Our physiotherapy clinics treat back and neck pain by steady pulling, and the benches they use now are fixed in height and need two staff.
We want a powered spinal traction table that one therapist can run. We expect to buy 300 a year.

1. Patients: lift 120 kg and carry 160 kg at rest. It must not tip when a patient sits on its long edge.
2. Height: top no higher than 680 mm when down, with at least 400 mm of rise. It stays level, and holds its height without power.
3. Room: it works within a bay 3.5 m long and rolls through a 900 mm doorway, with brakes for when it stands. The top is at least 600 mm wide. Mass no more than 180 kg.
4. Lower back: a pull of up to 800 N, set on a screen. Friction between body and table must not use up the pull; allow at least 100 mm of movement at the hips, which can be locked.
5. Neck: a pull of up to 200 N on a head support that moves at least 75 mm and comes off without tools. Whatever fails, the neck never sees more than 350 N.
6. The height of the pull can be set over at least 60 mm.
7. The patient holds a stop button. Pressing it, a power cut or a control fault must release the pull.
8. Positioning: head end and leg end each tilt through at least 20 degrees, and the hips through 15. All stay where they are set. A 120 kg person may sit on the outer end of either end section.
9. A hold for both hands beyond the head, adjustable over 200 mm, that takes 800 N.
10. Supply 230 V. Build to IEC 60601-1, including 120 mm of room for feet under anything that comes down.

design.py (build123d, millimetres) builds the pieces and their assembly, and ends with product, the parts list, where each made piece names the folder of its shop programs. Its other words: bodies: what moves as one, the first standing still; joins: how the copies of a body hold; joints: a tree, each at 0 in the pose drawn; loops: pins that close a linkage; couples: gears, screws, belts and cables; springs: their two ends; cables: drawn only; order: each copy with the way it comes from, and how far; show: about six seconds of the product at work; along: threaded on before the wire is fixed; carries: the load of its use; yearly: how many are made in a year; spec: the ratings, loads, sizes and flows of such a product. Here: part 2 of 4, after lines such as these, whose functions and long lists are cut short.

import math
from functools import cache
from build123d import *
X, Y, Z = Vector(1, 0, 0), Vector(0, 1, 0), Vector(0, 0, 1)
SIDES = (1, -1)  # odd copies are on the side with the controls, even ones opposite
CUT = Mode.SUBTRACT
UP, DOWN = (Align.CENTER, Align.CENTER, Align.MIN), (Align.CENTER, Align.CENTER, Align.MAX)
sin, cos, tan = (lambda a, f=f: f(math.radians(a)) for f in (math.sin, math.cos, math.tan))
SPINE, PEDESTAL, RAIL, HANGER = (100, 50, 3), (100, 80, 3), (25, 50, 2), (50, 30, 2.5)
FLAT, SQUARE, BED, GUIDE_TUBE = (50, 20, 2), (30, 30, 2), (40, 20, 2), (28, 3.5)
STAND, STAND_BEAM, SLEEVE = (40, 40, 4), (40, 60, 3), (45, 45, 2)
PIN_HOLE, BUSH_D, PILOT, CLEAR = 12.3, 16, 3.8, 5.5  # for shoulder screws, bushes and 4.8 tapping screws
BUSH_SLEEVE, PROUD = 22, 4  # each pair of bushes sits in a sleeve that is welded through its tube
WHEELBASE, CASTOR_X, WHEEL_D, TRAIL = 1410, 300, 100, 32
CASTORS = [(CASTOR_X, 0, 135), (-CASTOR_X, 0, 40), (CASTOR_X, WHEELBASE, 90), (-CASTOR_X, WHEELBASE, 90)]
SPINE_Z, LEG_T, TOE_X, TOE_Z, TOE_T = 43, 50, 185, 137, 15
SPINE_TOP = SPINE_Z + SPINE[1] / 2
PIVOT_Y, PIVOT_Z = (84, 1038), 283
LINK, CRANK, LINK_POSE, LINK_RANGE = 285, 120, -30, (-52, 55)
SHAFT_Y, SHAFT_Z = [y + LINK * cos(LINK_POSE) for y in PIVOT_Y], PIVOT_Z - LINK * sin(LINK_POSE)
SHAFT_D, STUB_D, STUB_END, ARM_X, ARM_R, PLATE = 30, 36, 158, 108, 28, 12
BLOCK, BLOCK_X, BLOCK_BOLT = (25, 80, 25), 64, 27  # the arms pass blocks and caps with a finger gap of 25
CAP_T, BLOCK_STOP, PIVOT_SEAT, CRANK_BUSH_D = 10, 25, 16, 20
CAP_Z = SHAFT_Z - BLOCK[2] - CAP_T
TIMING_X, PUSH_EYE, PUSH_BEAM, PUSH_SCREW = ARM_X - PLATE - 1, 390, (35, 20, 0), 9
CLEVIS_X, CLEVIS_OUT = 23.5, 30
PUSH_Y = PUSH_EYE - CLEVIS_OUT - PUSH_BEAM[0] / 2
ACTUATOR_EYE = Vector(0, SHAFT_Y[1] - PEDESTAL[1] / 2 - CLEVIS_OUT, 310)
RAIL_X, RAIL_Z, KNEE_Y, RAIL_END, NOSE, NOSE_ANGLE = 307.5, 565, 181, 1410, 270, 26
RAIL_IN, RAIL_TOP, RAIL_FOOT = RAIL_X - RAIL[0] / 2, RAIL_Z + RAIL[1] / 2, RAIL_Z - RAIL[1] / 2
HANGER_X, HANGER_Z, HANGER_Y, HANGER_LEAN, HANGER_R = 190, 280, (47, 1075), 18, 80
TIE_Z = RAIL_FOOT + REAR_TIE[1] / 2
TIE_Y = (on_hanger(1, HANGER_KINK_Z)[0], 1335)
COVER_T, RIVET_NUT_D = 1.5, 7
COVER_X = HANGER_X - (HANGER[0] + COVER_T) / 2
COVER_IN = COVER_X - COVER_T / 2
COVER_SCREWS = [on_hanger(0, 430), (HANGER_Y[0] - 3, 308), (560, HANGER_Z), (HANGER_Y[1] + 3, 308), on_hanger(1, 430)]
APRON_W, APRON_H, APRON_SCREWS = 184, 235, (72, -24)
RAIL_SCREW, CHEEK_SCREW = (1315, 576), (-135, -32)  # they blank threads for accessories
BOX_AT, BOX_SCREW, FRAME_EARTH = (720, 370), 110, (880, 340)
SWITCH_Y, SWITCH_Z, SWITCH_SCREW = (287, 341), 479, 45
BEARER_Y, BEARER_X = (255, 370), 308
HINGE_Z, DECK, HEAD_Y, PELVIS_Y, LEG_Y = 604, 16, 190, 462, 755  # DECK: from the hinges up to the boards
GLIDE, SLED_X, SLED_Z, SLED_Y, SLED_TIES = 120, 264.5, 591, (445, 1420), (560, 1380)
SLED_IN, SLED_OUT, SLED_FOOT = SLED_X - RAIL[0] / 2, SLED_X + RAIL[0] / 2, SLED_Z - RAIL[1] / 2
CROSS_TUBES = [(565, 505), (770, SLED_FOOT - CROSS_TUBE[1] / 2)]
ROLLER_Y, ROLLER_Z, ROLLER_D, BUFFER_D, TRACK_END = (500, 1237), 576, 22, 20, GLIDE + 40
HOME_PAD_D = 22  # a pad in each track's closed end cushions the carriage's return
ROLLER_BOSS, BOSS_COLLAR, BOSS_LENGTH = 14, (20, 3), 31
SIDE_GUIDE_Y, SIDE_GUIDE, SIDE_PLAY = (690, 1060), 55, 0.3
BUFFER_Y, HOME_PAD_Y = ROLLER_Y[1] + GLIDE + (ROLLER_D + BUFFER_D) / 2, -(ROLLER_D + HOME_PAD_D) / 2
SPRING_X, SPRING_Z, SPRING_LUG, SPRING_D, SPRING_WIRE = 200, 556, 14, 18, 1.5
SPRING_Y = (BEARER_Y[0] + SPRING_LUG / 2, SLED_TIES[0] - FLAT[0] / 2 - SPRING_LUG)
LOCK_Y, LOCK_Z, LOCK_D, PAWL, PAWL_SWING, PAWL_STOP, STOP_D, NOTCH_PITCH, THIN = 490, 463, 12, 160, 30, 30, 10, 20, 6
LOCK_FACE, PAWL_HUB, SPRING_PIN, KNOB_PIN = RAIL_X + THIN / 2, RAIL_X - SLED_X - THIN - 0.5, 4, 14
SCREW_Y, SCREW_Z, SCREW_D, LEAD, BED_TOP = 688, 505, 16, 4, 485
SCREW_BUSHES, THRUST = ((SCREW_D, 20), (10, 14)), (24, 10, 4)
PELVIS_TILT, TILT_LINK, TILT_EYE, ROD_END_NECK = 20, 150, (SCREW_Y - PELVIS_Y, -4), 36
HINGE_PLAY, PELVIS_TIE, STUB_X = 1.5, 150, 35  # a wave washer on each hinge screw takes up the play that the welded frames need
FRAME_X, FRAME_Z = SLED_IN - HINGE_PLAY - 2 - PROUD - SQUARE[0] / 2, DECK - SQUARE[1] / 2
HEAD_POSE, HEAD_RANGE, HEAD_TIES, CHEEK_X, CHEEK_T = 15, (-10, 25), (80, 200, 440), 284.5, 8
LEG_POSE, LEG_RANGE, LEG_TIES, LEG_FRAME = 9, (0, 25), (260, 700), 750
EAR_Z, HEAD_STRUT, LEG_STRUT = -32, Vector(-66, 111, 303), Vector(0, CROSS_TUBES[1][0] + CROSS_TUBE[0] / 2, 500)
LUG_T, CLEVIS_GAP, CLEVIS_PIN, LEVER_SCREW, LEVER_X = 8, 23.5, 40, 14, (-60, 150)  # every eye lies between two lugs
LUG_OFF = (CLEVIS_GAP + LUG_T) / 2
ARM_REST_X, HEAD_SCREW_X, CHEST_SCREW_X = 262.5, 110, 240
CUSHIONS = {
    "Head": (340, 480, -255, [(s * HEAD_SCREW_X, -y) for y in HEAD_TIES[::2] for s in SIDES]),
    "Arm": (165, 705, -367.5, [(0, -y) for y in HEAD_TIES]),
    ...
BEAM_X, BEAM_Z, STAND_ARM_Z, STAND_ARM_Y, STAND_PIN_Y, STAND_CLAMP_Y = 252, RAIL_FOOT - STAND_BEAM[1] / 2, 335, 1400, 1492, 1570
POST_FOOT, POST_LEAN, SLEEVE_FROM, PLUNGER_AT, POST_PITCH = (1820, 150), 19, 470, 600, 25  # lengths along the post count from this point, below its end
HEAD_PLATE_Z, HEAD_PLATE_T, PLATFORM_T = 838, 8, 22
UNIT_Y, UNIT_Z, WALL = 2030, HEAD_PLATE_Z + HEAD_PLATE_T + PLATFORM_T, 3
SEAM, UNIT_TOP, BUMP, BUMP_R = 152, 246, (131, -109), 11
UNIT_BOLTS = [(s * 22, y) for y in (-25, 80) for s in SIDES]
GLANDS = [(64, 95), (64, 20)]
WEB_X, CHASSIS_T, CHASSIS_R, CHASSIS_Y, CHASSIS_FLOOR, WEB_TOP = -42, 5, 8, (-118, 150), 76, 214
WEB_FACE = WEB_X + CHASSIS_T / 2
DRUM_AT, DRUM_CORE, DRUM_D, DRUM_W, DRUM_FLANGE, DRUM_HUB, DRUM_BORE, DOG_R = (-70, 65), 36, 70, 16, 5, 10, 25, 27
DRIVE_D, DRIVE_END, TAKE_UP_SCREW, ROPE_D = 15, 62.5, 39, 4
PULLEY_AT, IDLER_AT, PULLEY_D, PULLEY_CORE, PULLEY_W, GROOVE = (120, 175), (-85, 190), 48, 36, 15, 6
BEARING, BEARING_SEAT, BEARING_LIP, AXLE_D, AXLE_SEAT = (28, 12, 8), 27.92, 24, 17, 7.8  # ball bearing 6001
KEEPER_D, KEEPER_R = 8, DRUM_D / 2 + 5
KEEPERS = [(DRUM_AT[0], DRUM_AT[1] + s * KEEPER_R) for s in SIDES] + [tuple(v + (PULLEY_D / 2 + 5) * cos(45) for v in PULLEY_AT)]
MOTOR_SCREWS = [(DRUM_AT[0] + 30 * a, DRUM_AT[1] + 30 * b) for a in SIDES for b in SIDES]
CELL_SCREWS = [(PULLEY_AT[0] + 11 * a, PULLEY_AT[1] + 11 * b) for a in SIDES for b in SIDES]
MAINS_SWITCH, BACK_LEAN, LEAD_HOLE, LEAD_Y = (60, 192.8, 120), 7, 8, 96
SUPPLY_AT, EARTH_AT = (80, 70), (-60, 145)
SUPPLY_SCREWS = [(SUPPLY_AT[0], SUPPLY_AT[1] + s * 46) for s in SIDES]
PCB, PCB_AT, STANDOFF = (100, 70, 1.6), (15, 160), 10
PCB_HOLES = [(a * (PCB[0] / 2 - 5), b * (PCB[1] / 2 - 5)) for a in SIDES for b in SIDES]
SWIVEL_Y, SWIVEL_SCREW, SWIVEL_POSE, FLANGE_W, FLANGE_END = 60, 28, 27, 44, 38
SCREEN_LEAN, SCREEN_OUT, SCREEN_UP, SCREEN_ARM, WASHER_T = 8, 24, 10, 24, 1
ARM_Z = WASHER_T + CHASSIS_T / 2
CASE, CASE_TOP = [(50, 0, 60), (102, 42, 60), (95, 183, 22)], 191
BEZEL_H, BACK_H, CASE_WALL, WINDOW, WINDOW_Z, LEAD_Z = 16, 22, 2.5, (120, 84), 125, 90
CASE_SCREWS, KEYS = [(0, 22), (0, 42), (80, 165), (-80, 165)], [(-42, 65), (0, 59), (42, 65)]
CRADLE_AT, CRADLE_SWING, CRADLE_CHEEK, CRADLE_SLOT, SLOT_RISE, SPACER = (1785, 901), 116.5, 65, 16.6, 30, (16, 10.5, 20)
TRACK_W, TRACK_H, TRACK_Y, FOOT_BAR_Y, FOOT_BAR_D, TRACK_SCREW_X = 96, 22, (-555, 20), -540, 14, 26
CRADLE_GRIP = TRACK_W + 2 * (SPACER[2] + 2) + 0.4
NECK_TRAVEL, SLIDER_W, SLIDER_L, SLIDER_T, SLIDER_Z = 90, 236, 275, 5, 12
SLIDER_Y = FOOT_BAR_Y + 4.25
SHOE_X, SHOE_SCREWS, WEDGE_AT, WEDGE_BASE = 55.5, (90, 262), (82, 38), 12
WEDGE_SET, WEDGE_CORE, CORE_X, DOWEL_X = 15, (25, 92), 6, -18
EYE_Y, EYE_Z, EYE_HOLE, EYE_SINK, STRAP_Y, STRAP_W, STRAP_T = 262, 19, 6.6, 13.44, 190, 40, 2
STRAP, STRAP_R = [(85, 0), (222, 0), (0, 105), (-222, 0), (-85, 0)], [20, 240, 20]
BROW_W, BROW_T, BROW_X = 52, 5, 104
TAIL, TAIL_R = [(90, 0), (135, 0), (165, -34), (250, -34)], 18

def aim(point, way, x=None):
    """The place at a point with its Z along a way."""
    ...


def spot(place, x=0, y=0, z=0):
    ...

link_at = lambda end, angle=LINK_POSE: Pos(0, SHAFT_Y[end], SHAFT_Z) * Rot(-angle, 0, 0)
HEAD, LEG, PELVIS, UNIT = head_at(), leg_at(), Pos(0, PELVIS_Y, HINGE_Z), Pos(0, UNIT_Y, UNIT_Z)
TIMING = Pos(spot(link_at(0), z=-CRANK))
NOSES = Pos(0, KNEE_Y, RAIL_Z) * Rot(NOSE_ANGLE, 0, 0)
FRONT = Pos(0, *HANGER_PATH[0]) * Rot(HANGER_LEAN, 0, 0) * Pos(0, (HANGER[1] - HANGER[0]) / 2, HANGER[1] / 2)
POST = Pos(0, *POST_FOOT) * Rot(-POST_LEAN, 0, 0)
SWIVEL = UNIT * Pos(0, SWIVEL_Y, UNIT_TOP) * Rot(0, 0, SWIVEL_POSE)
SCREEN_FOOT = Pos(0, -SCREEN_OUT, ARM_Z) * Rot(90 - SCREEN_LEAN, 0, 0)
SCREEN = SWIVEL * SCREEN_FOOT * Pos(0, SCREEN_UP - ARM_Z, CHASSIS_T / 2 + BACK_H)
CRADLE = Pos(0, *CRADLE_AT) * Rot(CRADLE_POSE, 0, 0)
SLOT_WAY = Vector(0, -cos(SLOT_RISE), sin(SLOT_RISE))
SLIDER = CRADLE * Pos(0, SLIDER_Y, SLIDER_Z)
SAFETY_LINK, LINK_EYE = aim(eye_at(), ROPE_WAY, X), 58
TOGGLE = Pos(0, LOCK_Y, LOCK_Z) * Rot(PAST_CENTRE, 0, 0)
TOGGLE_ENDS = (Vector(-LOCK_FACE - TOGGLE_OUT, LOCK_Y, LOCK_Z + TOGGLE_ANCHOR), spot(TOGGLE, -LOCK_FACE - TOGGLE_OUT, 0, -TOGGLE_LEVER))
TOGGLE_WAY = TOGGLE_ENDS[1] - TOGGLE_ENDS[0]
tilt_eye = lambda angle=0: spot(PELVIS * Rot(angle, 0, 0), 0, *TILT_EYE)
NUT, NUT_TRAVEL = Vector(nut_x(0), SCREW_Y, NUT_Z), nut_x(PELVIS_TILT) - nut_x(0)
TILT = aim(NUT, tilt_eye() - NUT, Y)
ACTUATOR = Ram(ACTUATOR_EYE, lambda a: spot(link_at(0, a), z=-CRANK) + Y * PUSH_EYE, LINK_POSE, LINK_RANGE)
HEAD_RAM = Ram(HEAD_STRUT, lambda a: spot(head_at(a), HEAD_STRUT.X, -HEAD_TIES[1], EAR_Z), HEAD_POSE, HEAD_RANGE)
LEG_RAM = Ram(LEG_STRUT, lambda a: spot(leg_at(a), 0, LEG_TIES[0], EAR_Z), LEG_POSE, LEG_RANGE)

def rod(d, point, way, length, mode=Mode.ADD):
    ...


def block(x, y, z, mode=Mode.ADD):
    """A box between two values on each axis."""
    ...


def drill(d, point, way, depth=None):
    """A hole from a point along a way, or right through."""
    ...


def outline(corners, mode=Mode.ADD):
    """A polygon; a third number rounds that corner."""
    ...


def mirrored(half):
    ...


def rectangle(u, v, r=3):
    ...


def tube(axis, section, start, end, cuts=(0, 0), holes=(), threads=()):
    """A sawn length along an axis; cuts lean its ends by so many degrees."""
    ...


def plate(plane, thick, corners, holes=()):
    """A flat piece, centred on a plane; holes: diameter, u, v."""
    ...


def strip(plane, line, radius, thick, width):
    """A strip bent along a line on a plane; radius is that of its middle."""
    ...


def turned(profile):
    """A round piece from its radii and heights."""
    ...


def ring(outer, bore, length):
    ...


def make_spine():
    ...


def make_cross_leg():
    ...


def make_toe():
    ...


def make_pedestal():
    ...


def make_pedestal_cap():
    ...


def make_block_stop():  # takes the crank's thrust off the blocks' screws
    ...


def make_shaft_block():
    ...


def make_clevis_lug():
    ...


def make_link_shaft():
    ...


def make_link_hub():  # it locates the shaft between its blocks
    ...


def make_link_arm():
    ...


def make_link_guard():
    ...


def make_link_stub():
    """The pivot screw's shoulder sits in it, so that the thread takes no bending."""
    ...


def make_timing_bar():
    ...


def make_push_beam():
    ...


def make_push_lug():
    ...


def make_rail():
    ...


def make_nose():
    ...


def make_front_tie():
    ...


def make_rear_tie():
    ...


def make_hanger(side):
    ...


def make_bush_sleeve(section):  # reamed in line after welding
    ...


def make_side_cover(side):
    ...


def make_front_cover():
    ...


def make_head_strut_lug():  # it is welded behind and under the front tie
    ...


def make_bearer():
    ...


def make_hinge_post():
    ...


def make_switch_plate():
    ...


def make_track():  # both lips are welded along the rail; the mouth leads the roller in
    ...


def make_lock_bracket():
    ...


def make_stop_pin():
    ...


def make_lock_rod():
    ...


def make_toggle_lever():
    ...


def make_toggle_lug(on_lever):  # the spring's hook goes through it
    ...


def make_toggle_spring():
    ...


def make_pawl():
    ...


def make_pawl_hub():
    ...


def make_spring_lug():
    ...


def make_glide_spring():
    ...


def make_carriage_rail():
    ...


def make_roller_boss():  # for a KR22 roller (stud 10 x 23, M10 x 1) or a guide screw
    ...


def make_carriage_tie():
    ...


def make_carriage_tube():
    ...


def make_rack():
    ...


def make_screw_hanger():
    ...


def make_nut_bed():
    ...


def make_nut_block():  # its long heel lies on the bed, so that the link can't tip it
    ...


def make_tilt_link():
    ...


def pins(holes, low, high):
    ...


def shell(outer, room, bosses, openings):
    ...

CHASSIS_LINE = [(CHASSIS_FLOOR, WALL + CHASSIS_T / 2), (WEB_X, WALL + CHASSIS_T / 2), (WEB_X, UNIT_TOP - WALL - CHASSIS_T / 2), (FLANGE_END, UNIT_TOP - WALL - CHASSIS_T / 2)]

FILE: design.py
def make_chassis():
    web = [(24, DRUM_AT), (4, EARTH_AT)] + [(6.6, at) for at in MOTOR_SCREWS + CELL_SCREWS] + [(4, at) for at in SUPPLY_SCREWS]
    web += [(AXLE_D + 0.3, IDLER_AT)] + [(KEEPER_D, at) for at in KEEPERS] + [(4, (DRUM_AT[0] + s * TAKE_UP_SCREW, DRUM_AT[1])) for s in SIDES]
    web += [(4.2, (PCB_AT[0] + u, PCB_AT[1] + v)) for u, v in PCB_HOLES]
    with BuildPart() as p:
        with Locations((0, sum(CHASSIS_Y) / 2, 0)):
            add(strip(Plane.XZ, CHASSIS_LINE, CHASSIS_R + CHASSIS_T / 2, CHASSIS_T, CHASSIS_Y[1] - CHASSIS_Y[0]))
        for y in ((CHASSIS_Y[0], SWIVEL_Y - FLANGE_W / 2), (SWIVEL_Y + FLANGE_W / 2, CHASSIS_Y[1])):
            block((WEB_X - CHASSIS_T, FLANGE_END), y, (WEB_TOP, UNIT_TOP), CUT)
        for d, at in web:
            drill(d, (0, *at), X)
        for d, at in [(9, at) for at in UNIT_BOLTS] + [(12, at) for at in GLANDS]:
            drill(d, (*at, 0), Z, 10)
        for d, x in ((10.5, 0), (5, SWIVEL_SCREW), (5, -SWIVEL_SCREW)):
            drill(d, (x, SWIVEL_Y, UNIT_TOP), -Z, 10)
    return p.part


DRUM_FACE, BEARING_FACE = DRUM_W / 2 + DRUM_FLANGE, -BEARING[2] / 2
DRUM_END, DRUM_SET = -DRUM_FACE - DRUM_HUB, -DRUM_FACE - DRUM_HUB / 2
DOGS = [(DOG_R * cos(a), DOG_R * sin(a)) for a in (0, 120, 240)]


def make_drum():  # the clutch's three pins drive it; the set screw only keeps it in place
    w, r, core, bore = DRUM_W / 2, DRUM_D / 2, DRUM_CORE / 2, DRUM_BORE / 2
    with BuildPart() as p:
        add(turned([(bore, DRUM_END), (core, DRUM_END), (core, -DRUM_FACE), (r, -DRUM_FACE), (r, -w), (core, -w), (core, w), (r, w), (r, DRUM_FACE), (bore, DRUM_FACE)]))
        for at in DOGS:
            drill(6.2, (*at, 0), Z)
        drill(6, (0, 0, DRUM_SET), Y, core + 1)
        drill(ROPE_D + 1, (-core - 4, 0, 0), -Z, DRUM_FACE + 1)
    return p.part


def make_pulley():
    g, w, r, core, seat, lip = GROOVE / 2, PULLEY_W / 2, PULLEY_D / 2, PULLEY_CORE / 2, BEARING_SEAT / 2, BEARING_LIP / 2
    return turned([(lip, -w), (r, -w), (r, -g), (core, -g, g - 0.01), (core, g, g - 0.01), (r, g), (r, w), (seat, w), (seat, BEARING_FACE), (lip, BEARING_FACE)])


def make_idler_post():
    return tube(X, (AXLE_D, 0), WEB_X - CHASSIS_T / 2 - 3, BEARING_FACE, holes=[(12, (BEARING_FACE, 0, 0), -X, AXLE_SEAT)], threads=[(10, (BEARING_FACE - AXLE_SEAT, 0, 0), -X, 20)])


def make_control_board():
    with BuildPart() as p:
        Box(*PCB, align=UP)
        for at in PCB_HOLES:
            drill(3.2, (*at, 0), Z)
    return p.part


SCREEN_ARM_LINE = [(24, ARM_Z), (-SCREEN_OUT, ARM_Z), tuple(spot(SCREEN_FOOT, y=60))[1:]]


def make_screen_arm():
    with BuildPart() as p:
        add(strip(Plane.YZ, SCREEN_ARM_LINE, CHASSIS_R + CHASSIS_T / 2, CHASSIS_T, SCREEN_ARM))
        drill(PIN_HOLE, (0, 0, 0), Z, 10)
        for _, v in CASE_SCREWS[:2]:
            drill(CLEAR, spot(SCREEN_FOOT, y=SCREEN_UP - ARM_Z + v, z=-4), SCREEN_FOOT.z_axis.direction, 8)
    return p.part


def case(height, inset):
    with BuildPart() as p:
        with BuildSketch():
            outline(CASE + [(0, CASE_TOP, 500)] + mirrored(CASE)[3:])
            inset and offset(amount=-inset)
        extrude(amount=height - inset, taper=3)
        fillet(p.edges().group_by(Axis.Z)[-1], 7 - inset)
    return p.part


@cache
def screen_form(front):
    """Outer form, room, bosses and openings of the screen's bezel or back."""
    height = BEZEL_H if front else BACK_H
    skin = Plane.XY.offset(height - CASE_WALL - 1)
    with BuildPart() as boss:
        deep, hole = height - CASE_WALL, PILOT - 0.2 if front else CLEAR
        Cone(4.8, 4.8 + deep * tan(0.7), deep, align=UP)
        Cone(hole / 2 + deep * tan(0.7), hole / 2, deep, align=UP, mode=CUT)
    with BuildPart() as windows:
        with BuildSketch(skin):
            with Locations((0, WINDOW_Z)):
                RectangleRounded(*WINDOW, 2)
            with Locations(KEYS):
                SlotOverall(22.4, 8.4)
        extrude(amount=CASE_WALL + 2)
    openings = windows.solids() if front else pins([(CLEAR, *at) for at in CASE_SCREWS] + [(LEAD_HOLE, 0, LEAD_Z)], skin.origin.Z, height + 1)
    return case(height, 0), case(height, CASE_WALL), [Pos(*at) * boss.part for at in CASE_SCREWS], openings


def make_screen_bezel():
    return shell(*screen_form(True))


def make_screen_back():
    return shell(*screen_form(False))


# ---------------------------------------------------------------- neck cradle

BRACKET_TOP = UNIT_Z - PLATFORM_T - CRADLE_AT[1]


def make_bracket_cheek():  # the cradle's spacers drop into its slot, and lift out without tools
    corners = [(-20, BRACKET_TOP), (45, BRACKET_TOP), (45, 0, 20), (72, 55, 5), (58, 68, 5), (25, 24, 20), (-8, 26, 3), (-26, -5, 3)]
    with BuildPart() as p:
        with BuildSketch(Plane.YZ):
            outline(corners)
            with Locations((20 * SLOT_WAY.Y, 20 * SLOT_WAY.Z)):
                SlotCenterToCenter(40, CRADLE_SLOT, rotation=-SLOT_RISE, mode=CUT)
        extrude(amount=2, both=True)
    return p.part


def track_section():
    w, h = TRACK_W / 2, TRACK_H / 2
    return mirrored([(w, -h), (w, -3), (w - 6, -3), (w - 6, 3), (w, 3), (w, h), (19, h), (17, h - 4), (13, h - 4), (11, h)]), mirrored([(19, 3 - h), (19, 4)])


TRACK_STOP = SLIDER_Y + SLIDER_L + NECK_TRAVEL + 4.25


def make_neck_track():
    with BuildPart() as p:
        with BuildSketch(Plane.XZ.offset(-TRACK_Y[1])):
            outline(track_section()[0])
            outline(track_section()[1], CUT)
        extrude(amount=TRACK_Y[1] - TRACK_Y[0])
        drill(10.3, (0, 0, 0), X)
        drill(5, (TRACK_SCREW_X, TRACK_STOP, 0), Z)
        for s in SIDES:
            drill(5.5, (s * TRACK_SCREW_X, FOOT_BAR_Y, 0), Z)
    return p.part


def make_foot_bar():
    return tube(X, (FOOT_BAR_D, 0), -137, 137, holes=[(5, (s * TRACK_SCREW_X, 0, 0), Z) for s in SIDES])


def make_slider():
    w = SLIDER_W / 2
    screws = [(s * SHOE_X, y) for y in SHOE_SCREWS for s in SIDES]
    corners = mirrored([(w, 0, 4), (w, STRAP_Y + 28, 10), (66, SLIDER_L, 8)])
    with BuildPart() as p:
        add(plate(Plane.XY.offset(SLIDER_T / 2), SLIDER_T, corners, [(CLEAR, *at) for at in screws] + [(EYE_HOLE, 0, EYE_Y)]))
        with BuildSketch(), Locations([(s * (WEDGE_AT[0] + (CORE_X + DOWEL_X) / 2), WEDGE_AT[1]) for s in SIDES]):
            SlotCenterToCenter(CORE_X - DOWEL_X + 2 * WEDGE_SET, 8.3)
        extrude(amount=SLIDER_T, mode=CUT)
        with Locations((0, EYE_Y)):
            Cone(EYE_SINK / 2, EYE_HOLE / 2, (EYE_SINK - EYE_HOLE) / 2, align=UP, mode=CUT)
    return p.part


SHOE = [(7, SLIDER_Z), (-7.2, SLIDER_Z), (-7.2, 3), (-12, 3), (-12, -2.6), (-7.2, -2.6), (-7.2, -6), (7, -6)]
SHOE_HALF = (SHOE_SCREWS[1] - SHOE_SCREWS[0]) / 2


def make_shoe():
    with BuildPart() as p:
        with BuildSketch(Plane.XZ):
            outline(SHOE)
        extrude(amount=SHOE_HALF + 10, both=True)
        for s in SIDES:
            drill(PILOT, (0, s * SHOE_HALF, 0), Z)
    return p.part


def make_wedge_base():
    return plate(Plane.XY.offset(WEDGE_BASE / 2), WEDGE_BASE, rectangle((-37, 37), (-37, 37), 8), [(WEDGE_CORE[0] + 0.2, CORE_X, 0), (8.2, DOWEL_X, 0)])

def make_wedge_core():  # it takes the pull inside the foam; the knob clamps it on the slider
    return tube(Z, (WEDGE_CORE[0], 0), 0, WEDGE_CORE[1], threads=[(8, (0, 0, 0), Z, 20)])


def wedge_pocket():
    return Pos(CORE_X, 0) * Cylinder(WEDGE_CORE[0] / 2 + 0.1, WEDGE_CORE[1] - WEDGE_BASE, align=UP)


def make_neck_wedge():
    with BuildPart() as p:
        for z, x, wide, deep in ((0, -1, 70, 70), (30, 3, 59, 63), (60, 6, 50, 56), (84, 8, 42, 48), (99, 9, 31, 35), (106, 9, 11, 12)):
            with BuildSketch(Plane((x, 0, z))):
                RectangleRounded(wide, deep, 0.42 * wide)
        loft()
        add(wedge_pocket(), mode=CUT)
    return p.part


HEAD_PAD = rectangle((-72, 72), (100, 250), 18)


def make_head_pad():
    return plate(Plane.XY.offset(6), 12, HEAD_PAD)

def make_head_strap():
    return strip(Plane.XZ, STRAP, STRAP_R, STRAP_T, STRAP_W)


BROW_IN, STRAP_SLOPE = (STRAP_T + BROW_T) / 2, STRAP[2][1] / STRAP[1][0]
BROW_TOP, BROW_R = STRAP[2][1] - BROW_IN * math.hypot(1, STRAP_SLOPE), STRAP_R[1] - BROW_IN
BROW = [(x, BROW_TOP - abs(x) * STRAP_SLOPE) for x in (BROW_X, 0, -BROW_X)]


def make_brow_pad():
    return strip(Plane.XZ, BROW, BROW_R, BROW_T, BROW_W)


def make_strap_tail():
    return strip(Plane.XZ, TAIL, TAIL_R, STRAP_T, STRAP_W)


# ---------------------------------------------------------------- bought parts

def screw(d, length, head, high, dome=False, shoulder=0, shank=12):
    """A socket screw; with a shoulder, an ISO 7379 screw."""
    with BuildPart() as p:
        Cylinder(head / 2, high, align=UP)
        fillet(p.edges().sort_by(Axis.Z)[-1], 0.75 * high if dome else 0.1 * high)
        Cylinder(d / 2, length + shoulder, align=DOWN)
        shoulder and Cylinder(shank / 2, shoulder, align=DOWN)
        with BuildSketch(Plane.XY.offset(high)):
            RegularPolygon(0.36 * d, 6)
        extrude(amount=-high / 2, mode=CUT)
    return p.part


def nut(d, flats, high, crown, closed=False):
    with BuildPart() as p:
        with BuildSketch():
            RegularPolygon(flats / 2, 6, major_radius=False)
        extrude(amount=high)
        Cylinder(flats / 2 - 0.5, crown, align=UP)
        fillet(p.edges().sort_by(Axis.Z)[-1], flats / 2 - 1 if closed else 1)
        drill(d, (0, 0, 0), Z, 1.2 * d if closed else crown)
    return p.part


def weld_nut(d, flats, high):  # DIN 928, square and without a pilot
    return tube(Z, (flats, flats, 0), 0, high, holes=[(d, (0, 0, 0), Z)])


def make_rivet_nut():  # drawn without its flush rim and the bulge that setting raises behind the wall
    return tube(Z, (RIVET_NUT_D, 1), -12, 0)


def bush(bore, outer, shank):  # sold over size for an H7 hole and drawn at the hole's size
    r, out = bore / 2 + 0.05, outer / 2
    return turned([(r, -shank), (out, -shank), (out, 0), (out + 3, 0), (out + 3, 2), (r, 2)])


def plug(section):
    """An insert for a tube's end."""
    *size, wall = section
    fit = wall - 0.04
    with BuildPart() as p:
        with BuildSketch():
            Circle(size[0] / 2 - wall) if len(size) == 1 else RectangleRounded(*size, 2 * wall)
        extrude(amount=3)
        with BuildSketch():
            Circle(size[0] / 2 - fit) if len(size) == 1 else RectangleRounded(size[0] - 2 * fit, size[1] - 2 * fit, wall)
        extrude(amount=-16)
    return p.part


def make_castor_stem():
    return turned([(0, -10), (29, -10, 2), (29, -3, 2), (14, 0), (6, 0), (6, TOE_T + 12), (0, TOE_T + 12)])


def make_castor_fork():
    top, axle = TOE_Z - 10, WHEEL_D / 2
    with BuildPart() as p:
        with BuildSketch(Plane.XZ):
            outline([(-27, top - 12), (-22, 88, 12), (TRAIL - 8, axle - 11, 8), (TRAIL + 13, axle - 6, 8), (TRAIL + 18, top - 12, 6)])
        extrude(amount=21, both=True)
        block((-40, 90), (-17, 17), (0, WHEEL_D + 5), CUT)
        rod(56, (0, 0, top), -Z, 17)
        rod(12, (TRAIL, -24, axle), Y, 48)
        with BuildSketch(Plane.XZ):
            outline([(40, 107), (40, 113), (78, 113, 6), (104, 92), (100, 88), (76, 107, 4)])
        extrude(amount=15, both=True)
    return p.part


def make_castor_wheel():
    r = WHEEL_D / 2
    half = [(6.1, 16.5), (13, 16.5), (15, 9), (34, 9), (37, 15), (r, 15, 8)]
    return turned(half + [(u, -v, *rest) for u, v, *rest in reversed(half)])


def ram_body(ram, d, rod_d, eye, wide):
    with BuildPart() as p:
        rod(eye, (-wide / 2, 0, 0), X, wide)
        rod(rod_d + 2, (0, 0, 0), Z, 36)
        rod(d, (0, 0, 30), Z, ram.shortest - 60)
        drill(12.2, (0, 0, 0), X)
        drill(d - 5, (0, 0, 35), Z, ram.stroke + 10)
        drill(rod_d + 0.2, (0, 0, 40), Z, ram.shortest)
    return p.part


def ram_rod(ram, d, rod_d, eye, wide):
    with BuildPart() as p:
        rod(eye, (-wide / 2, 0, 0), X, wide)
        rod(rod_d, (0, 0, 0), -Z, ram.shortest - 35)
        rod(d - 5.4, (0, 0, 35 - ram.shortest), Z, 10)
        drill(12.2, (0, 0, 0), X)
    return p.part


STRUT, PUSHER = (22, 10, 24, 22.5), (50, 30, 38, 34)  # barrel, rod, eye, width of the eye


def make_actuator():
    with BuildPart() as p:
        add(ram_body(ACTUATOR, *PUSHER))
        block((-38, 38), (-105, -22), (32, 80))
        rod(70, (0, -66, 80), Z, 140)
    return p.part


def make_control_box():
    with BuildPart() as p:
        Box(200, 110, 48, align=UP)
        fillet(p.edges().filter_by(Axis.Z), 10)
        Box(2 * BOX_SCREW + 20, 30, 4, align=UP)
        for s in SIDES:
            drill(CLEAR, (s * BOX_SCREW, 0, 0), Z)
    return p.part


def make_earth_lug():
    with BuildPart() as p:
        Cylinder(4.5, 0.8, align=UP)
        block((-2, 2), (-10, 0), (0, 0.8))
        rod(4, (0, -8, 2), -Y, 9)
        drill(4.3, (0, 0, 0), Z)
    return p.part


def make_rocker_switch():
    with BuildPart() as p:
        with BuildSketch():
            RectangleRounded(48, 108, 20)
        extrude(amount=4)
        with BuildSketch(Plane.YZ):
            outline([(-34, 4), (34, 4), (34, 11, 2), (0, 7, 20), (-34, 11, 2)])
        extrude(amount=14, both=True)
        with BuildSketch():
            RectangleRounded(30, 70, 2)
        extrude(amount=-20)
        for s in SIDES:
            drill(4.5, (0, s * SWITCH_SCREW, 0), Z)
    return p.part


def lobed(d, low, high):
    with BuildSketch(Plane.XY.offset(low)) as s:
        Circle(d / 2)
        with PolarLocations(0.6 * d, 7):
            Circle(0.16 * d, mode=CUT)
        fillet(s.vertices(), d / 16)
    extrude(s.sketch, amount=high - low)


def make_lock_knob():
    with BuildPart() as p:
        lobed(62, 24, 44)
        chamfer(p.edges().group_by(Axis.Z)[-1], 3)
        Cylinder(11, 24, align=UP)
        drill(LOCK_D, (0, 0, 0), Z, 28)
        drill(SPRING_PIN, (0, 0, KNOB_PIN), Y)
    return p.part


def stud_knob(d, stud, length):
    with BuildPart() as p:
        lobed(d, 10, 20)
        Cylinder(stud, 10, align=UP)
        Cylinder(stud / 2, length, align=DOWN)
    return p.part


def make_t_knob():
    with BuildPart() as p:
        rod(18, (-29, 0, 26), X, 58)
        fillet(p.edges().filter_by(GeomType.CIRCLE), 7)
        Cylinder(8, 24, align=UP)
        Cylinder(4, 12, align=DOWN)
    return p.part


def make_handwheel():
    with BuildPart() as p:
        add(turned(rectangle((57, 79), (22, 45), 8.5)), rotation=(0, 0, 90))
        with BuildSketch(Plane.XZ):
            outline(mirrored([(16, 10), (66, 27), (66, 39), (16, 24)]))
        extrude(amount=15, both=True)
        Cylinder(18, 28, align=UP)
        block((-30, 58), (-44, -28), (28, 40))  # its handle, folded away
        drill(SCREW_D, (0, 0, 0), Z, 24)
        drill(6, (0, 0, 8), Y, 20)
    return p.part


WHEEL_X, SCREW_END = 326, -SLED_X + THIN / 2 + 2 + THRUST[2]


def make_lead_screw():
    return turned([(0, SCREW_END - 16), (5, SCREW_END - 16), (5, SCREW_END), (SCREW_D / 2, SCREW_END), (SCREW_D / 2, WHEEL_X + 23), (0, WHEEL_X + 23)])


def make_rod_end():
    with BuildPart() as p:
        rod(32, (-6, 0, 0), X, 12)
        rod(11, (0, 0, 13), Z, 9)
        rod(12, (0, 0, 22), Z, 32)
        Sphere(12.05, rotation=(0, 90, 0), mode=CUT)
    return p.part


def make_rod_end_ball():
    with BuildPart() as p:
        Sphere(12)
        Cylinder(7.25, CLEVIS_GAP - 0.5)
        drill(12.1, (0, 0, 0), Z)
    return p.part


def make_shaft_collar():
    return tube(Z, (28, 6), 0, 12, holes=[(6, (0, 0, 6), Y, 20)])


def make_roller_stud():  # KR22: 36.2 long, 13.2 of it above the seat
    return turned([(0, -23), (5, -23), (5, 0), (8.75, 0), (8.75, 0.5), (5, 0.5), (5, 12.7), (8.75, 12.7), (8.75, 13.2), (0, 13.2)])


def make_roller():
    return Pos(0, 0, 0.6) * ring(ROLLER_D, 10.1, 12)


def make_guide_screw():  # its tip slides on the rail
    return turned([(0, -SIDE_GUIDE), (5, -SIDE_GUIDE), (5, -5), (4, -5), (4, 0), (0, 0)])


def make_release_lever():
    with BuildPart() as p:
        Box(2 * LEVER_SCREW + 14, 22, 4, align=UP)
        Box(14, 22, 22, align=UP)
        rod(8, (0, 0, 16), -Y, 120)
        rod(15, (0, -100, 16), -Y, 40)
        for s in SIDES:
            drill(CLEAR, (s * LEVER_SCREW, 0, 0), Z)
    return p.part


def make_plunger_body():
    return turned([(4.05, -13), (8, -13), (8, 0), (11, 0), (11, 8), (7, 8), (7, 14), (4.05, 14)])


def make_plunger_pin():
    return turned([(0, -22), (4, -22), (4, 14), (9, 14), (15, 26, 3), (13, 33, 3), (0, 33)])


def make_gear_motor():
    with BuildPart() as p:
        Box(80, 80, 52, align=DOWN)
        fillet(p.edges().filter_by(Axis.Z), 6)
        rod(56, (40, -12, -32), X, 115)
        for y, z in MOTOR_SCREWS:
            drill(6, (y - DRUM_AT[0], z - DRUM_AT[1], 0), -Z, 14)
        drill(DRIVE_D + 0.1, (0, 0, 0), -Z, 30)
    return p.part


def make_motor_shaft():  # with its key, DIN 6885 5 x 5
    start = WEB_X - CHASSIS_T / 2 - 30
    with BuildPart() as p:
        rod(DRIVE_D - 0.04, (0, 0, start), Z, DRIVE_END - start)
        block((4.5, 9.5), (-2.48, 2.48), (0, 45))
    return p.part


def make_clutch_rotor():
    bore, end = DRIVE_D / 2, DRIVE_END
    with BuildPart() as p:
        add(turned([(bore, DRUM_END), (10.5, DRUM_END), (10.5, 23.3), (33.5, 23.3), (33.5, 30), (10.5, 30), (10.5, end - 10), (14, end - 10), (14, end), (bore, end)]))
        block((0, 9.8), (-2.5, 2.5), (DRUM_END, end), CUT)
        drill(6, (0, 0, end - 5), Y, 20)
    return p.part


def make_clutch_hub():  # it turns freely on the rotor until the coil draws their teeth together
    spigot = DRUM_BORE / 2 - 0.02
    with BuildPart() as p:
        add(turned([(10.55, DRUM_END), (spigot, DRUM_END), (spigot, DRUM_FACE), (33.5, DRUM_FACE), (33.5, 23), (10.55, 23)]))
        for at in DOGS:
            rod(6, (*at, DRUM_FACE), -Z, DRUM_FLANGE)
    return p.part


def make_clutch_coil():  # its tabs sit on the drum's keeper pins
    with BuildPart() as p:
        with Locations((0, 0, 30.5)):
            Cylinder(33.5, 21.5, align=UP)
            Box(2 * KEEPER_R + 14, 16, 3, align=UP)
        drill(21.1, (0, 0, 0), Z)
        for s in SIDES:
            drill(KEEPER_D + 0.2, (s * KEEPER_R, 0, 0), Z)
    return p.part


def make_take_up():  # its spiral spring keeps the rope taut while the clutch is open
    with BuildPart() as p:
        Cylinder(32, 12, align=UP)
        Box(14, 2 * TAKE_UP_SCREW + 12, 3.5, align=UP)
        drill(25.2, (0, 0, 0), Z)
        for s in SIDES:
            drill(4.5, (0, s * TAKE_UP_SCREW, 0), Z)
    return p.part


def make_take_up_arbor():
    with BuildPart() as p:
        add(turned([(10.5, 0.5), (12.5, 0.5), (12.5, 12.5), (31, 12.5), (31, 16), (10.5, 16)]))
        for at in DOGS:
            rod(6, (*at, 16), Z, 15)
    return p.part


def make_load_cell():
    with BuildPart() as p:
        rod(44, (WEB_FACE, *PULLEY_AT), X, BEARING_FACE - 6 - WEB_FACE)
        rod(AXLE_D, (BEARING_FACE, *PULLEY_AT), -X, 6)
        drill(12, (BEARING_FACE, *PULLEY_AT), -X, AXLE_SEAT)
        drill(10, (BEARING_FACE, *PULLEY_AT), -X, AXLE_SEAT + 20)
        for at in CELL_SCREWS:
            drill(6, (WEB_FACE, *at), X, 14)
    return p.part


def make_mains_switch():
    with BuildPart() as p:
        Box(21, 15, 2, align=UP)
        Box(16.6, 10, 4, align=UP)
        Box(19, 12.7, 13, align=DOWN)
        with GridLocations(7, 6, 2, 2):
            Box(0.8, 4.8, 20, align=DOWN)
        for s in SIDES:  # a sprung claw on each side
            block(sorted((s * 7.5, s * 9.5)), (-3, 3), (-12, -2.5), CUT)
            with BuildSketch(Plane.XZ):
                outline([(s * x, z) for x, z in ((8.7, -12), (9.5, -12), (10.2, -3.4), (8.7, -3.4))][::s])
            extrude(amount=2.5, both=True)
    return p.part


def make_grommet():
    r = LEAD_HOLE / 2
    return turned([(2, 1.5), (r + 1.5, 1.5), (r + 1.5, 0), (r, 0), (r, -WALL), (r + 1.5, -WALL), (r + 1.5, -WALL - 1.5), (2, -WALL - 1.5)])


def make_power_supply():
    with BuildPart() as p:
        Box(125, 80, 36, align=UP)
        Box(20, 104, 2, align=UP)
        for _, z in SUPPLY_SCREWS:
            drill(4.5, (0, z - SUPPLY_AT[1], 0), Z)
    return p.part


def make_key():
    with BuildPart() as p:
        with BuildSketch():
            SlotOverall(22, 8)
        extrude(amount=CASE_WALL + 2)
        fillet(p.edges().group_by(Axis.Z)[-1], 1.5)
        Box(26, 12, 8, align=DOWN)
    return p.part


def make_eye_nut():
    with BuildPart() as p:
        Cylinder(8.5, 9, align=UP)
        with Locations((0, 0, EYE_Z)):
            Torus(11, 3, rotation=(0, 90, 0))
        drill(6, (0, 0, 0), Z, 8.5)
    return p.part


HOOK_R, HOOK_Z = 7, (13, 43)  # from the middle of the eye, along the rope


def hook_wire(far, curled):
    near, r = HOOK_Z[0], HOOK_R
    with BuildPart() as p:
        with BuildLine(Plane.XZ) as path:
            ThreePointArc((-r, near), (0, near - r), (r, near))
            Line((r, near), (r, far))
            curled and ThreePointArc((r, far), (0, far + r), (-r, far))
        with BuildSketch(Plane(path.line @ 0, z_dir=path.line % 0)):
            Circle(2)
        sweep()
    return p.part


def make_rope_hook():  # its gate is left out
    return hook_wire(HOOK_Z[1], True)


def make_safety_link():  # it stays on the cradle, and parts before the winch can overload the neck
    with BuildPart() as p:
        add(hook_wire(LINK_EYE - 28, False))
        rod(20, (0, 0, LINK_EYE - 30), Z, 20)
        with Locations((0, 0, LINK_EYE)):
            Torus(11, 3, rotation=(0, 90, 0))
    return p.part


def make_stop_switch():
    with BuildPart() as p:
        with BuildSketch():
            SlotOverall(115, 52)
        extrude(amount=22)
        fillet(p.edges().group_by(Axis.Z)[-1] + p.edges().group_by(Axis.Z)[0], 10)
        drill(26, (-12, 0, 22), -Z, 4)
    return p.part


def make_mains_plug():  # CEE 7/4: pins 4.8 at 19; of the two earth strips only the grooves are drawn
    with BuildPart() as p:
        rod(36, (0, 0, 18), X, 22)
        rod(16, (0, 0, 18), -X, 25)
        for s in SIDES:
            rod(4.8, (22, s * 9.5, 18), X, 19)
            with Locations((13, 0, 18 + s * 18)):
                Box(18, 4, 3, mode=CUT)
    return p.part


PLUGS = [(-225, 2270, 0), (-330, 2150, 0)]
LEVERS = [HEAD * Pos(LEVER_X[0], -HEAD_TIES[2], DECK - SQUARE[1]) * Rot(0, 180, 0), LEG * Pos(LEVER_X[1], LEG_TIES[1], DECK - SQUARE[1]) * Rot(180, 0, 0)]
PLUNGER = POST * aim((SLEEVE[0] / 2, 0, PLUNGER_AT), X)
on_web = lambda y, z, out=0: UNIT * aim((WEB_FACE + out, y, z), X, Y)
WEDGES = [SLIDER * Pos(s * WEDGE_AT[0], WEDGE_AT[1], SLIDER_T) * Rot(0, 0, 90 - 90 * s) for s in SIDES]
CUSHION_AT = {"Head": [HEAD * Pos(0, 0, DECK)], "Arm": [HEAD * Pos(s * ARM_REST_X, 0, DECK) for s in SIDES],
              "Chest": [Pos(0, 0, HINGE_Z + DECK)], "Pelvic": [PELVIS * Pos(0, 0, DECK)], "Leg": [LEG * Pos(0, 0, DECK)]}

if __name__ == "__main__":
    def lay(piece, places):
        return [place * piece for place in places]

    def pair(x, y, z, frame=Location()):
        return [frame * Pos(s * x, y, z) for s in SIDES]

    def outward(x, y, z, frame=Location(), way=1):
        return [frame * aim((s * x, y, z), X * s * way, Y) for s in SIDES]

    def turned_pair(frame, x=0, y=0, z=0):
        return [frame * Pos(s * x, y, z) * Rot(0, 0, 90 - 90 * s) for s in SIDES]

    def cushion(make, name):
        return lay(make(name), [at * Pos(0, CUSHIONS[name][2]) for at in CUSHION_AT[name]])

    links, castors = [link_at(0), link_at(1)], [Pos(x, y) * Rot(0, 0, a) for x, y, a in CASTORS]
    arm_out, flip, across = ARM_X + PLATE / 2, Rot(180, 0, 0), Rot(0, 0, 90)
    cover_screws = [at for y, z in COVER_SCREWS for at in outward(COVER_IN, y, z, way=-1)] + [FRONT * aim((x, HANGER[0] / 2 + COVER_T, 0), Y) for x in APRON_SCREWS]
    rail_screws = outward(RAIL_IN + RAIL[0], *RAIL_SCREW)
    cranks = lambda x, way=1: [at for link in links for at in outward(x, 0, -CRANK, link, way)]
    block_bolts = [at for y in SHAFT_Y for k in SIDES for at in pair(BLOCK_X, y + k * BLOCK_BOLT, SHAFT_Z + BLOCK[2])]
    rollers, guides = ([at for y in ys for at in outward(SLED_OUT + BOSS_COLLAR[1], y, ROLLER_Z)] for ys in (ROLLER_Y, SIDE_GUIDE_Y))
    hinges = [at for y in (PELVIS_Y, LEG_Y) for at in outward(SLED_OUT, y, HINGE_Z)]
    actuator_pins = [aim(at + X * 30, X) for at in (ACTUATOR.foot, ACTUATOR.eye)]

    strut_pins = [aim(at - X * CLEVIS_PIN / 2, -X) for at in (HEAD_RAM.foot, HEAD_RAM.eye, LEG_RAM.foot, LEG_RAM.eye)] + [aim(at + Y * CLEVIS_PIN / 2, Y) for at in (NUT, tilt_eye())]

    stand_pin, cradle_bolt = aim((25, STAND_PIN_Y, STAND_ARM_Z), X), CRADLE * aim((CRADLE_GRIP / 2, 0, 0), X)
    rod_ends = [TILT, TILT * Pos(0, 0, TILT_LINK) * flip]
    rockers = [aim((RAIL_X + 10, y, SWITCH_Z), X, Y) for y in SWITCH_Y]
    box = aim((-COVER_IN, *BOX_AT), X, Y)
    earths = [on_web(*EARTH_AT), aim((-COVER_IN, *FRAME_EARTH), X, Y)]
    wheel = aim((WHEEL_X, SCREW_Y, SCREW_Z), X, Y) * Rot(0, 0, 15)
    screw_bushes = outward(SLED_X - THIN / 2, SCREW_Y, SCREW_Z, way=-1)
    collar = aim((SLED_X - THIN / 2 - 14.2, SCREW_Y, SCREW_Z), X, Y)
    knob = aim((LOCK_FACE + 0.5, LOCK_Y, LOCK_Z), X, Y)
    drum = UNIT * aim((0, *DRUM_AT), X, Z)
    pulleys = [UNIT * aim((0, *at), X) for at in (PULLEY_AT, IDLER_AT)]
    board = UNIT * aim((WEB_FACE, *PCB_AT), -X, -Y)
    back = SCREEN * Rot(0, 180, 0)
    assembly = Compound(children=[
        Location((0, 0, SPINE_Z)) * make_spine(),  # Spine-1
        *lay(make_cross_leg(), [Pos(0, y) for y in (0, WHEELBASE)]),  # Cross leg
        *lay(make_toe(), [at for y in (0, WHEELBASE) for at in turned_pair(Pos(0, y, TOE_Z), CASTOR_X)]),  # Toe
        *lay(make_pedestal(), [Pos(0, y, SPINE_TOP) for y in SHAFT_Y]),  # Pedestal
        *lay(make_pedestal_cap(), [Pos(0, y, CAP_Z + CAP_T / 2) for y in SHAFT_Y]),  # Pedestal cap
        *lay(make_block_stop(), [at for y in SHAFT_Y for at in pair(BLOCK_X, y - BLOCK[1] / 2, CAP_Z + CAP_T)]),  # Block stop
        *lay(make_clevis_lug(), pair(CLEVIS_X, 0, 0, Pos(ACTUATOR_EYE))),  # Clevis lug
        *lay(make_castor_stem(), [at * Pos(0, 0, TOE_Z) for at in castors]),  # Castor stem
        *lay(make_castor_fork(), castors),  # Castor fork
        *lay(make_castor_wheel(), [at * aim((TRAIL, 0, WHEEL_D / 2), Y) for at in castors]),  # Castor wheel
        *lay(nut(12, 18, 9.6, 24, True), [at * Pos(0, 0, TOE_Z + TOE_T) for at in castors]),  # Dome nut
        *lay(make_shaft_block(), [at * turn for turn in (flip, Location()) for y in SHAFT_Y for at in pair(BLOCK_X, y, SHAFT_Z)]),  # Shaft block
        *lay(ring(24, 8.4, 2), block_bolts),  # Block washer
        *lay(screw(8, 60, 14, 4.4, True), [at * Pos(0, 0, 2) for at in block_bolts]),  # Block screw
        *lay(make_link_shaft(), links),  # Link shaft
        *lay(make_link_hub(), [at for link in links for at in outward(0, 0, 0, link)]),  # Link hub
        *lay(make_link_arm(), [at for link in links for at in pair(ARM_X, 0, 0, link)]),  # Link arm
        *lay(make_link_stub(), [at for link in links for at in outward(STUB_END, -LINK, 0, link)]),  # Link stub
        links[0] * make_link_guard(),  # Link guard-1
        *lay(bush(16, CRANK_BUSH_D, 10), cranks(arm_out)),  # Crank bush
        *lay(make_bush_sleeve(HANGER), [at for y in PIVOT_Y for at in pair(HANGER_X, y, PIVOT_Z)]),  # Hanger sleeve
        *lay(make_bush_sleeve(SQUARE), [at for y in (PELVIS_Y, LEG_Y) for at in pair(FRAME_X, y, HINGE_Z)]),  # Hinge sleeve
        *lay(bush(12, BUSH_D, 15),
             [at for way in SIDES for y in PIVOT_Y for at in outward(HANGER_X + way * (HANGER[0] / 2 + PROUD), y, PIVOT_Z, way=way)]
             + [at for y in (PELVIS_Y, LEG_Y) for way in SIDES for at in outward(FRAME_X + way * (SQUARE[0] / 2 + PROUD), y, HINGE_Z, way=way)]),  # Bush
        *lay(make_timing_bar(), pair(TIMING_X, 0, 0, TIMING)),  # Timing bar
        TIMING * Pos(0, PUSH_Y) * make_push_beam(),  # Push beam-1
        *lay(make_push_lug(), pair(CLEVIS_X, PUSH_EYE, 0, TIMING)),  # Push lug
        *lay(screw(8, 25, 13, 8), [at for s in SIDES for at in outward(TIMING_X + PLATE / 2, PUSH_Y + s * PUSH_SCREW, 0, TIMING)]),  # Timing screw
        *lay(screw(12, 18, 24, 11, shoulder=16, shank=16), cranks(TIMING_X + PLATE / 2 + 16)),  # Crank screw
        *lay(nut(12, 18, 4.8, 6), cranks(TIMING_X - PLATE / 2, -1)),  # Crank nut
        ACTUATOR.at_foot * make_actuator(),  # Actuator-1
        ACTUATOR.at_eye * ram_rod(ACTUATOR, *PUSHER),  # Actuator rod-1
        *lay(screw(10, 16, 18, 9, shoulder=80), [at for y in PIVOT_Y for at in outward(STUB_END - PIVOT_SEAT + 80, y, PIVOT_Z)]),  # Frame pivot screw
        *lay(screw(10, 16, 18, 9, shoulder=70), hinges),  # Hinge screw
        *lay(ring(24, 13, HINGE_PLAY), [at * Pos(0, 0, -70) for at in hinges]),  # Hinge washer
        *lay(screw(10, 16, 18, 9, shoulder=60), actuator_pins),  # Long pivot screw
        *lay(screw(10, 16, 18, 9, shoulder=16), outward(RAIL_IN - 16, HEAD_Y, HINGE_Z, way=-1) + [at * Pos(0, 0, BEARING_FACE - AXLE_SEAT + 16) for at in pulleys]),  # Short pivot screw
        *lay(screw(10, 16, 18, 9, shoulder=CLEVIS_PIN), strut_pins),  # Strut screw
        *lay(nut(10, 16, 8.4, 11.4), [at * Pos(0, 0, -CLEVIS_PIN) * flip for at in strut_pins]),  # Strut nut
        stand_pin * screw(10, 16, 18, 9, shoulder=50),  # Stand screw-1
        *lay(nut(10, 16, 8.4, 11.4), [at * Pos(0, 0, -grip) * flip for places, grip in ((hinges, 70), (actuator_pins, 60), ([stand_pin], 50), ([cradle_bolt], CRADLE_GRIP)) for at in places]),  # Pivot nut
        SWIVEL * ring(24, 13, WASHER_T),  # Nylon washer-1
        *lay(make_rail(), pair(RAIL_X, 0, RAIL_Z)),  # Rail
        *lay(make_nose(), pair(RAIL_X, 0, 0, NOSES)),  # Nose
        FRONT * make_front_tie(),  # Front tie-1
        *lay(make_rear_tie(), [Pos(0, y, TIE_Z) for y in TIE_Y]),  # Rear tie
        Location((HANGER_X, 0, 0)) * make_hanger(1),  # Near hanger-1
        Location((-HANGER_X, 0, 0)) * make_hanger(-1),  # Far hanger-1
        Location((COVER_X, 0, 0)) * make_side_cover(1),  # Near cover-1
        Location((-COVER_X, 0, 0)) * make_side_cover(-1),  # Far cover-1
        FRONT * Pos(0, (HANGER[0] + COVER_T) / 2) * make_front_cover(),  # Front cover-1
        *lay(make_rivet_nut(), [at * Pos(0, 0, -COVER_T) for at in cover_screws] + rail_screws),  # Rivet nut
        *lay(screw(5, 12, 9.5, 2.75, True), cover_screws),  # Cover screw
        *lay(screw(5, 8, 9.5, 2.75, True), rail_screws + outward(CHEEK_X + CHEEK_T / 2, *CHEEK_SCREW, HEAD)),  # Blanking screw
        *lay(screw(5, 12, 9.5, 2.75, True), [at * flip for at in pair(BOX_SCREW, 0, -COVER_T, box)]),  # Box screw
        *lay(nut(5, 8, 4.7, 6.2), pair(BOX_SCREW, 0, 4, box)),  # Box nut
        *lay(ring(8, 4.3, 0.5), earths),  # Toothed washer
        *lay(make_earth_lug(), [at * Pos(0, 0, 0.5) for at in earths]),  # Earth lug
        earths[1] * Pos(0, 0, 1.3) * nut(4, 7, 2.1, 3.2),  # Earth nut-1
        box * make_control_box(),  # Control box-1
        *lay(make_head_strut_lug(), pair(LUG_OFF, 0, 0, FRONT * Pos(HEAD_STRUT.X, 0))),  # Head strut lug
        *lay(make_bearer(), [Pos(0, y, RAIL_TOP + SQUARE[1] / 2) for y in BEARER_Y]),  # Bearer
        *lay(make_hinge_post(), pair(RAIL_X, HEAD_Y, HINGE_Z)),  # Hinge post
        *lay(Cylinder(9, 2, align=DOWN), [at * flip for at in pair(RAIL_X, HEAD_Y, HINGE_Z + 14)]),  # Post bumper
        Location((RAIL_X + 8, 0, 0)) * make_switch_plate(),  # Switch plate-1
        *lay(make_rocker_switch(), rockers),  # Rocker switch
        *lay(screw(4, 8, 8, 3.1, True), [at * Pos(0, s * SWITCH_SCREW, 4) for at in rockers for s in SIDES]
             + [on_web(*at, 2) for at in SUPPLY_SCREWS] + [earths[0] * Pos(0, 0, 1.3), earths[1] * Pos(0, 0, -COVER_T) * flip]
             + pair(TAKE_UP_SCREW, 0, 3.5, on_web(*DRUM_AT))),  # Pan screw
        *lay(make_track(), [at for y in ROLLER_Y for at in pair(RAIL_IN - PLATE / 2, y, ROLLER_Z)]),  # Track
        *lay(Cylinder(HOME_PAD_D / 2, PLATE, align=UP), [at for y in ROLLER_Y for at in outward(RAIL_IN, y + HOME_PAD_Y, ROLLER_Z, way=-1)]),  # Home buffer
        *lay(ring(BUFFER_D, 8, 11), outward(RAIL_IN, BUFFER_Y, ROLLER_Z, way=-1)),  # Buffer
        *lay(ring(12, 8.4, RAIL[0]), outward(RAIL_IN, BUFFER_Y, ROLLER_Z)),  # Buffer sleeve
        *lay(screw(8, 35, 14, 4.4, True), outward(RAIL_IN + RAIL[0], BUFFER_Y, ROLLER_Z)),  # Buffer screw
        *lay(plug(RAIL), [at * aim((0, 0, 0), -Y, X) for at in pair(RAIL_X, -NOSE, 0, NOSES)]
             + [at * aim((0, 0, 0), Y, X) for at in pair(RAIL_X, RAIL_END, RAIL_Z) + pair(SLED_X, SLED_Y[1], SLED_Z)]),  # Rail plug
        *lay(plug(SQUARE), [at for y in BEARER_Y for at in outward(BEARER_X, y, RAIL_TOP + SQUARE[1] / 2)]
             + [at * aim((0, 0, 0), Y, X) for at in pair(FRAME_X, LEG_FRAME, FRAME_Z, LEG)]),  # Square plug
        *lay(make_lock_bracket(), pair(RAIL_X, LOCK_Y, LOCK_Z)),  # Lock bracket
        Location((LOCK_FACE, LOCK_Y, LOCK_Z + PAWL_STOP)) * make_stop_pin(),  # Stop pin-1
        Location((0, LOCK_Y, LOCK_Z)) * make_lock_rod(),  # Lock rod-1
        Location((SLED_X, LOCK_Y, LOCK_Z)) * make_pawl(),  # Pawl-1
        Location((SLED_X + THIN / 2, LOCK_Y, LOCK_Z)) * make_pawl_hub(),  # Pawl hub-1
        TOGGLE * Pos(-LOCK_FACE - THIN, 0) * make_toggle_lever(),  # Toggle lever-1
        aim(TOGGLE_ENDS[0], TOGGLE_WAY, X) * make_toggle_lug(False),  # Toggle anchor-1
        aim(TOGGLE_ENDS[1], -TOGGLE_WAY, X) * make_toggle_lug(True),  # Toggle lug-1
        aim(TOGGLE_ENDS[0], TOGGLE_WAY, X) * across * make_toggle_spring(),  # Toggle spring-1
        SWIVEL * Pos(0, 0, WASHER_T + CHASSIS_T) * ring(24, 13, WASHER_T),  # Wave washer-1
        knob * make_lock_knob(),  # Lock knob-1
        *lay(Cylinder(SPRING_PIN / 2, 22), [Pos(SLED_X + (THIN + PAWL_HUB) / 2, LOCK_Y, LOCK_Z), knob * aim((0, 0, KNOB_PIN), Y)]),  # Spring pin
        *lay(Cylinder(3, 6, align=DOWN), [collar * aim((0, SCREW_D / 2 + 6, 6), Y), wheel * aim((0, SCREW_D / 2 + 6, 8), Y),
             drum * aim((0, DRUM_BORE / 2 + 5.98, DRUM_SET), Y), drum * aim((0, DRIVE_D / 2 + 5.98, DRIVE_END - 5), Y)]),  # Set screw
        *lay(make_spring_lug(), [at * Rot(0, 0, 180 * k) for k, y in enumerate(SPRING_Y) for at in pair(SPRING_X, y, SPRING_Z)]),  # Spring lug
        *lay(make_glide_spring(), [aim((s * SPRING_X, SPRING_Y[0], SPRING_Z), Y, X) for s in SIDES]),  # Glide spring
        *lay(make_carriage_rail(), pair(SLED_X, 0, SLED_Z)),  # Carriage rail
        *lay(make_carriage_tie(), [Pos(0, y, SLED_FOOT + FLAT[1] / 2) for y in SLED_TIES]),  # Carriage tie
        *lay(make_carriage_tube(), [Pos(0, *at) for at in CROSS_TUBES]),  # Carriage tube
        *lay(make_roller_stud(), rollers),  # Roller stud
        *lay(make_roller(), rollers),  # Roller
        *lay(make_roller_boss(), rollers + guides),  # Roller boss
        *lay(make_guide_screw(), [at for y in SIDE_GUIDE_Y for at in outward(RAIL_IN - SIDE_PLAY, y, ROLLER_Z)]),  # Guide screw
        *lay(nut(10, 16, 3.5, 5), [at * Pos(0, 0, -BOSS_LENGTH) * flip for at in guides]),  # Guide nut
        *lay(Cylinder(10, 4, align=DOWN), [at * flip for at in pair(FRAME_X, SLED_TIES[1], SLED_FOOT + FLAT[1])]),  # Leg rest
        Location((SLED_X, 0, 0)) * make_rack(),  # Rack-1
        Location((-SLED_X, 0, 0)) * make_screw_hanger(),  # Screw hanger-1
        screw_bushes[0] * bush(*SCREW_BUSHES[0], THIN),  # Near screw bush-1
        screw_bushes[1] * bush(*SCREW_BUSHES[1], THIN),  # Far screw bush-1
        screw_bushes[1] * Pos(0, 0, 2) * ring(THRUST[0], THRUST[1] + 0.1, THRUST[2]),  # Thrust bearing-1
        Location((0, SCREW_Y, BED_TOP - BED[1] / 2)) * make_nut_bed(),  # Nut bed-1
        Location(NUT) * make_nut_block(),  # Nut block-1
        TILT * make_tilt_link(),  # Tilt link-1

        *lay(make_rod_end(), rod_ends),  # Rod end
        *lay(make_rod_end_ball(), [aim(at, Y) for at in (NUT, tilt_eye())]),  # Rod end ball
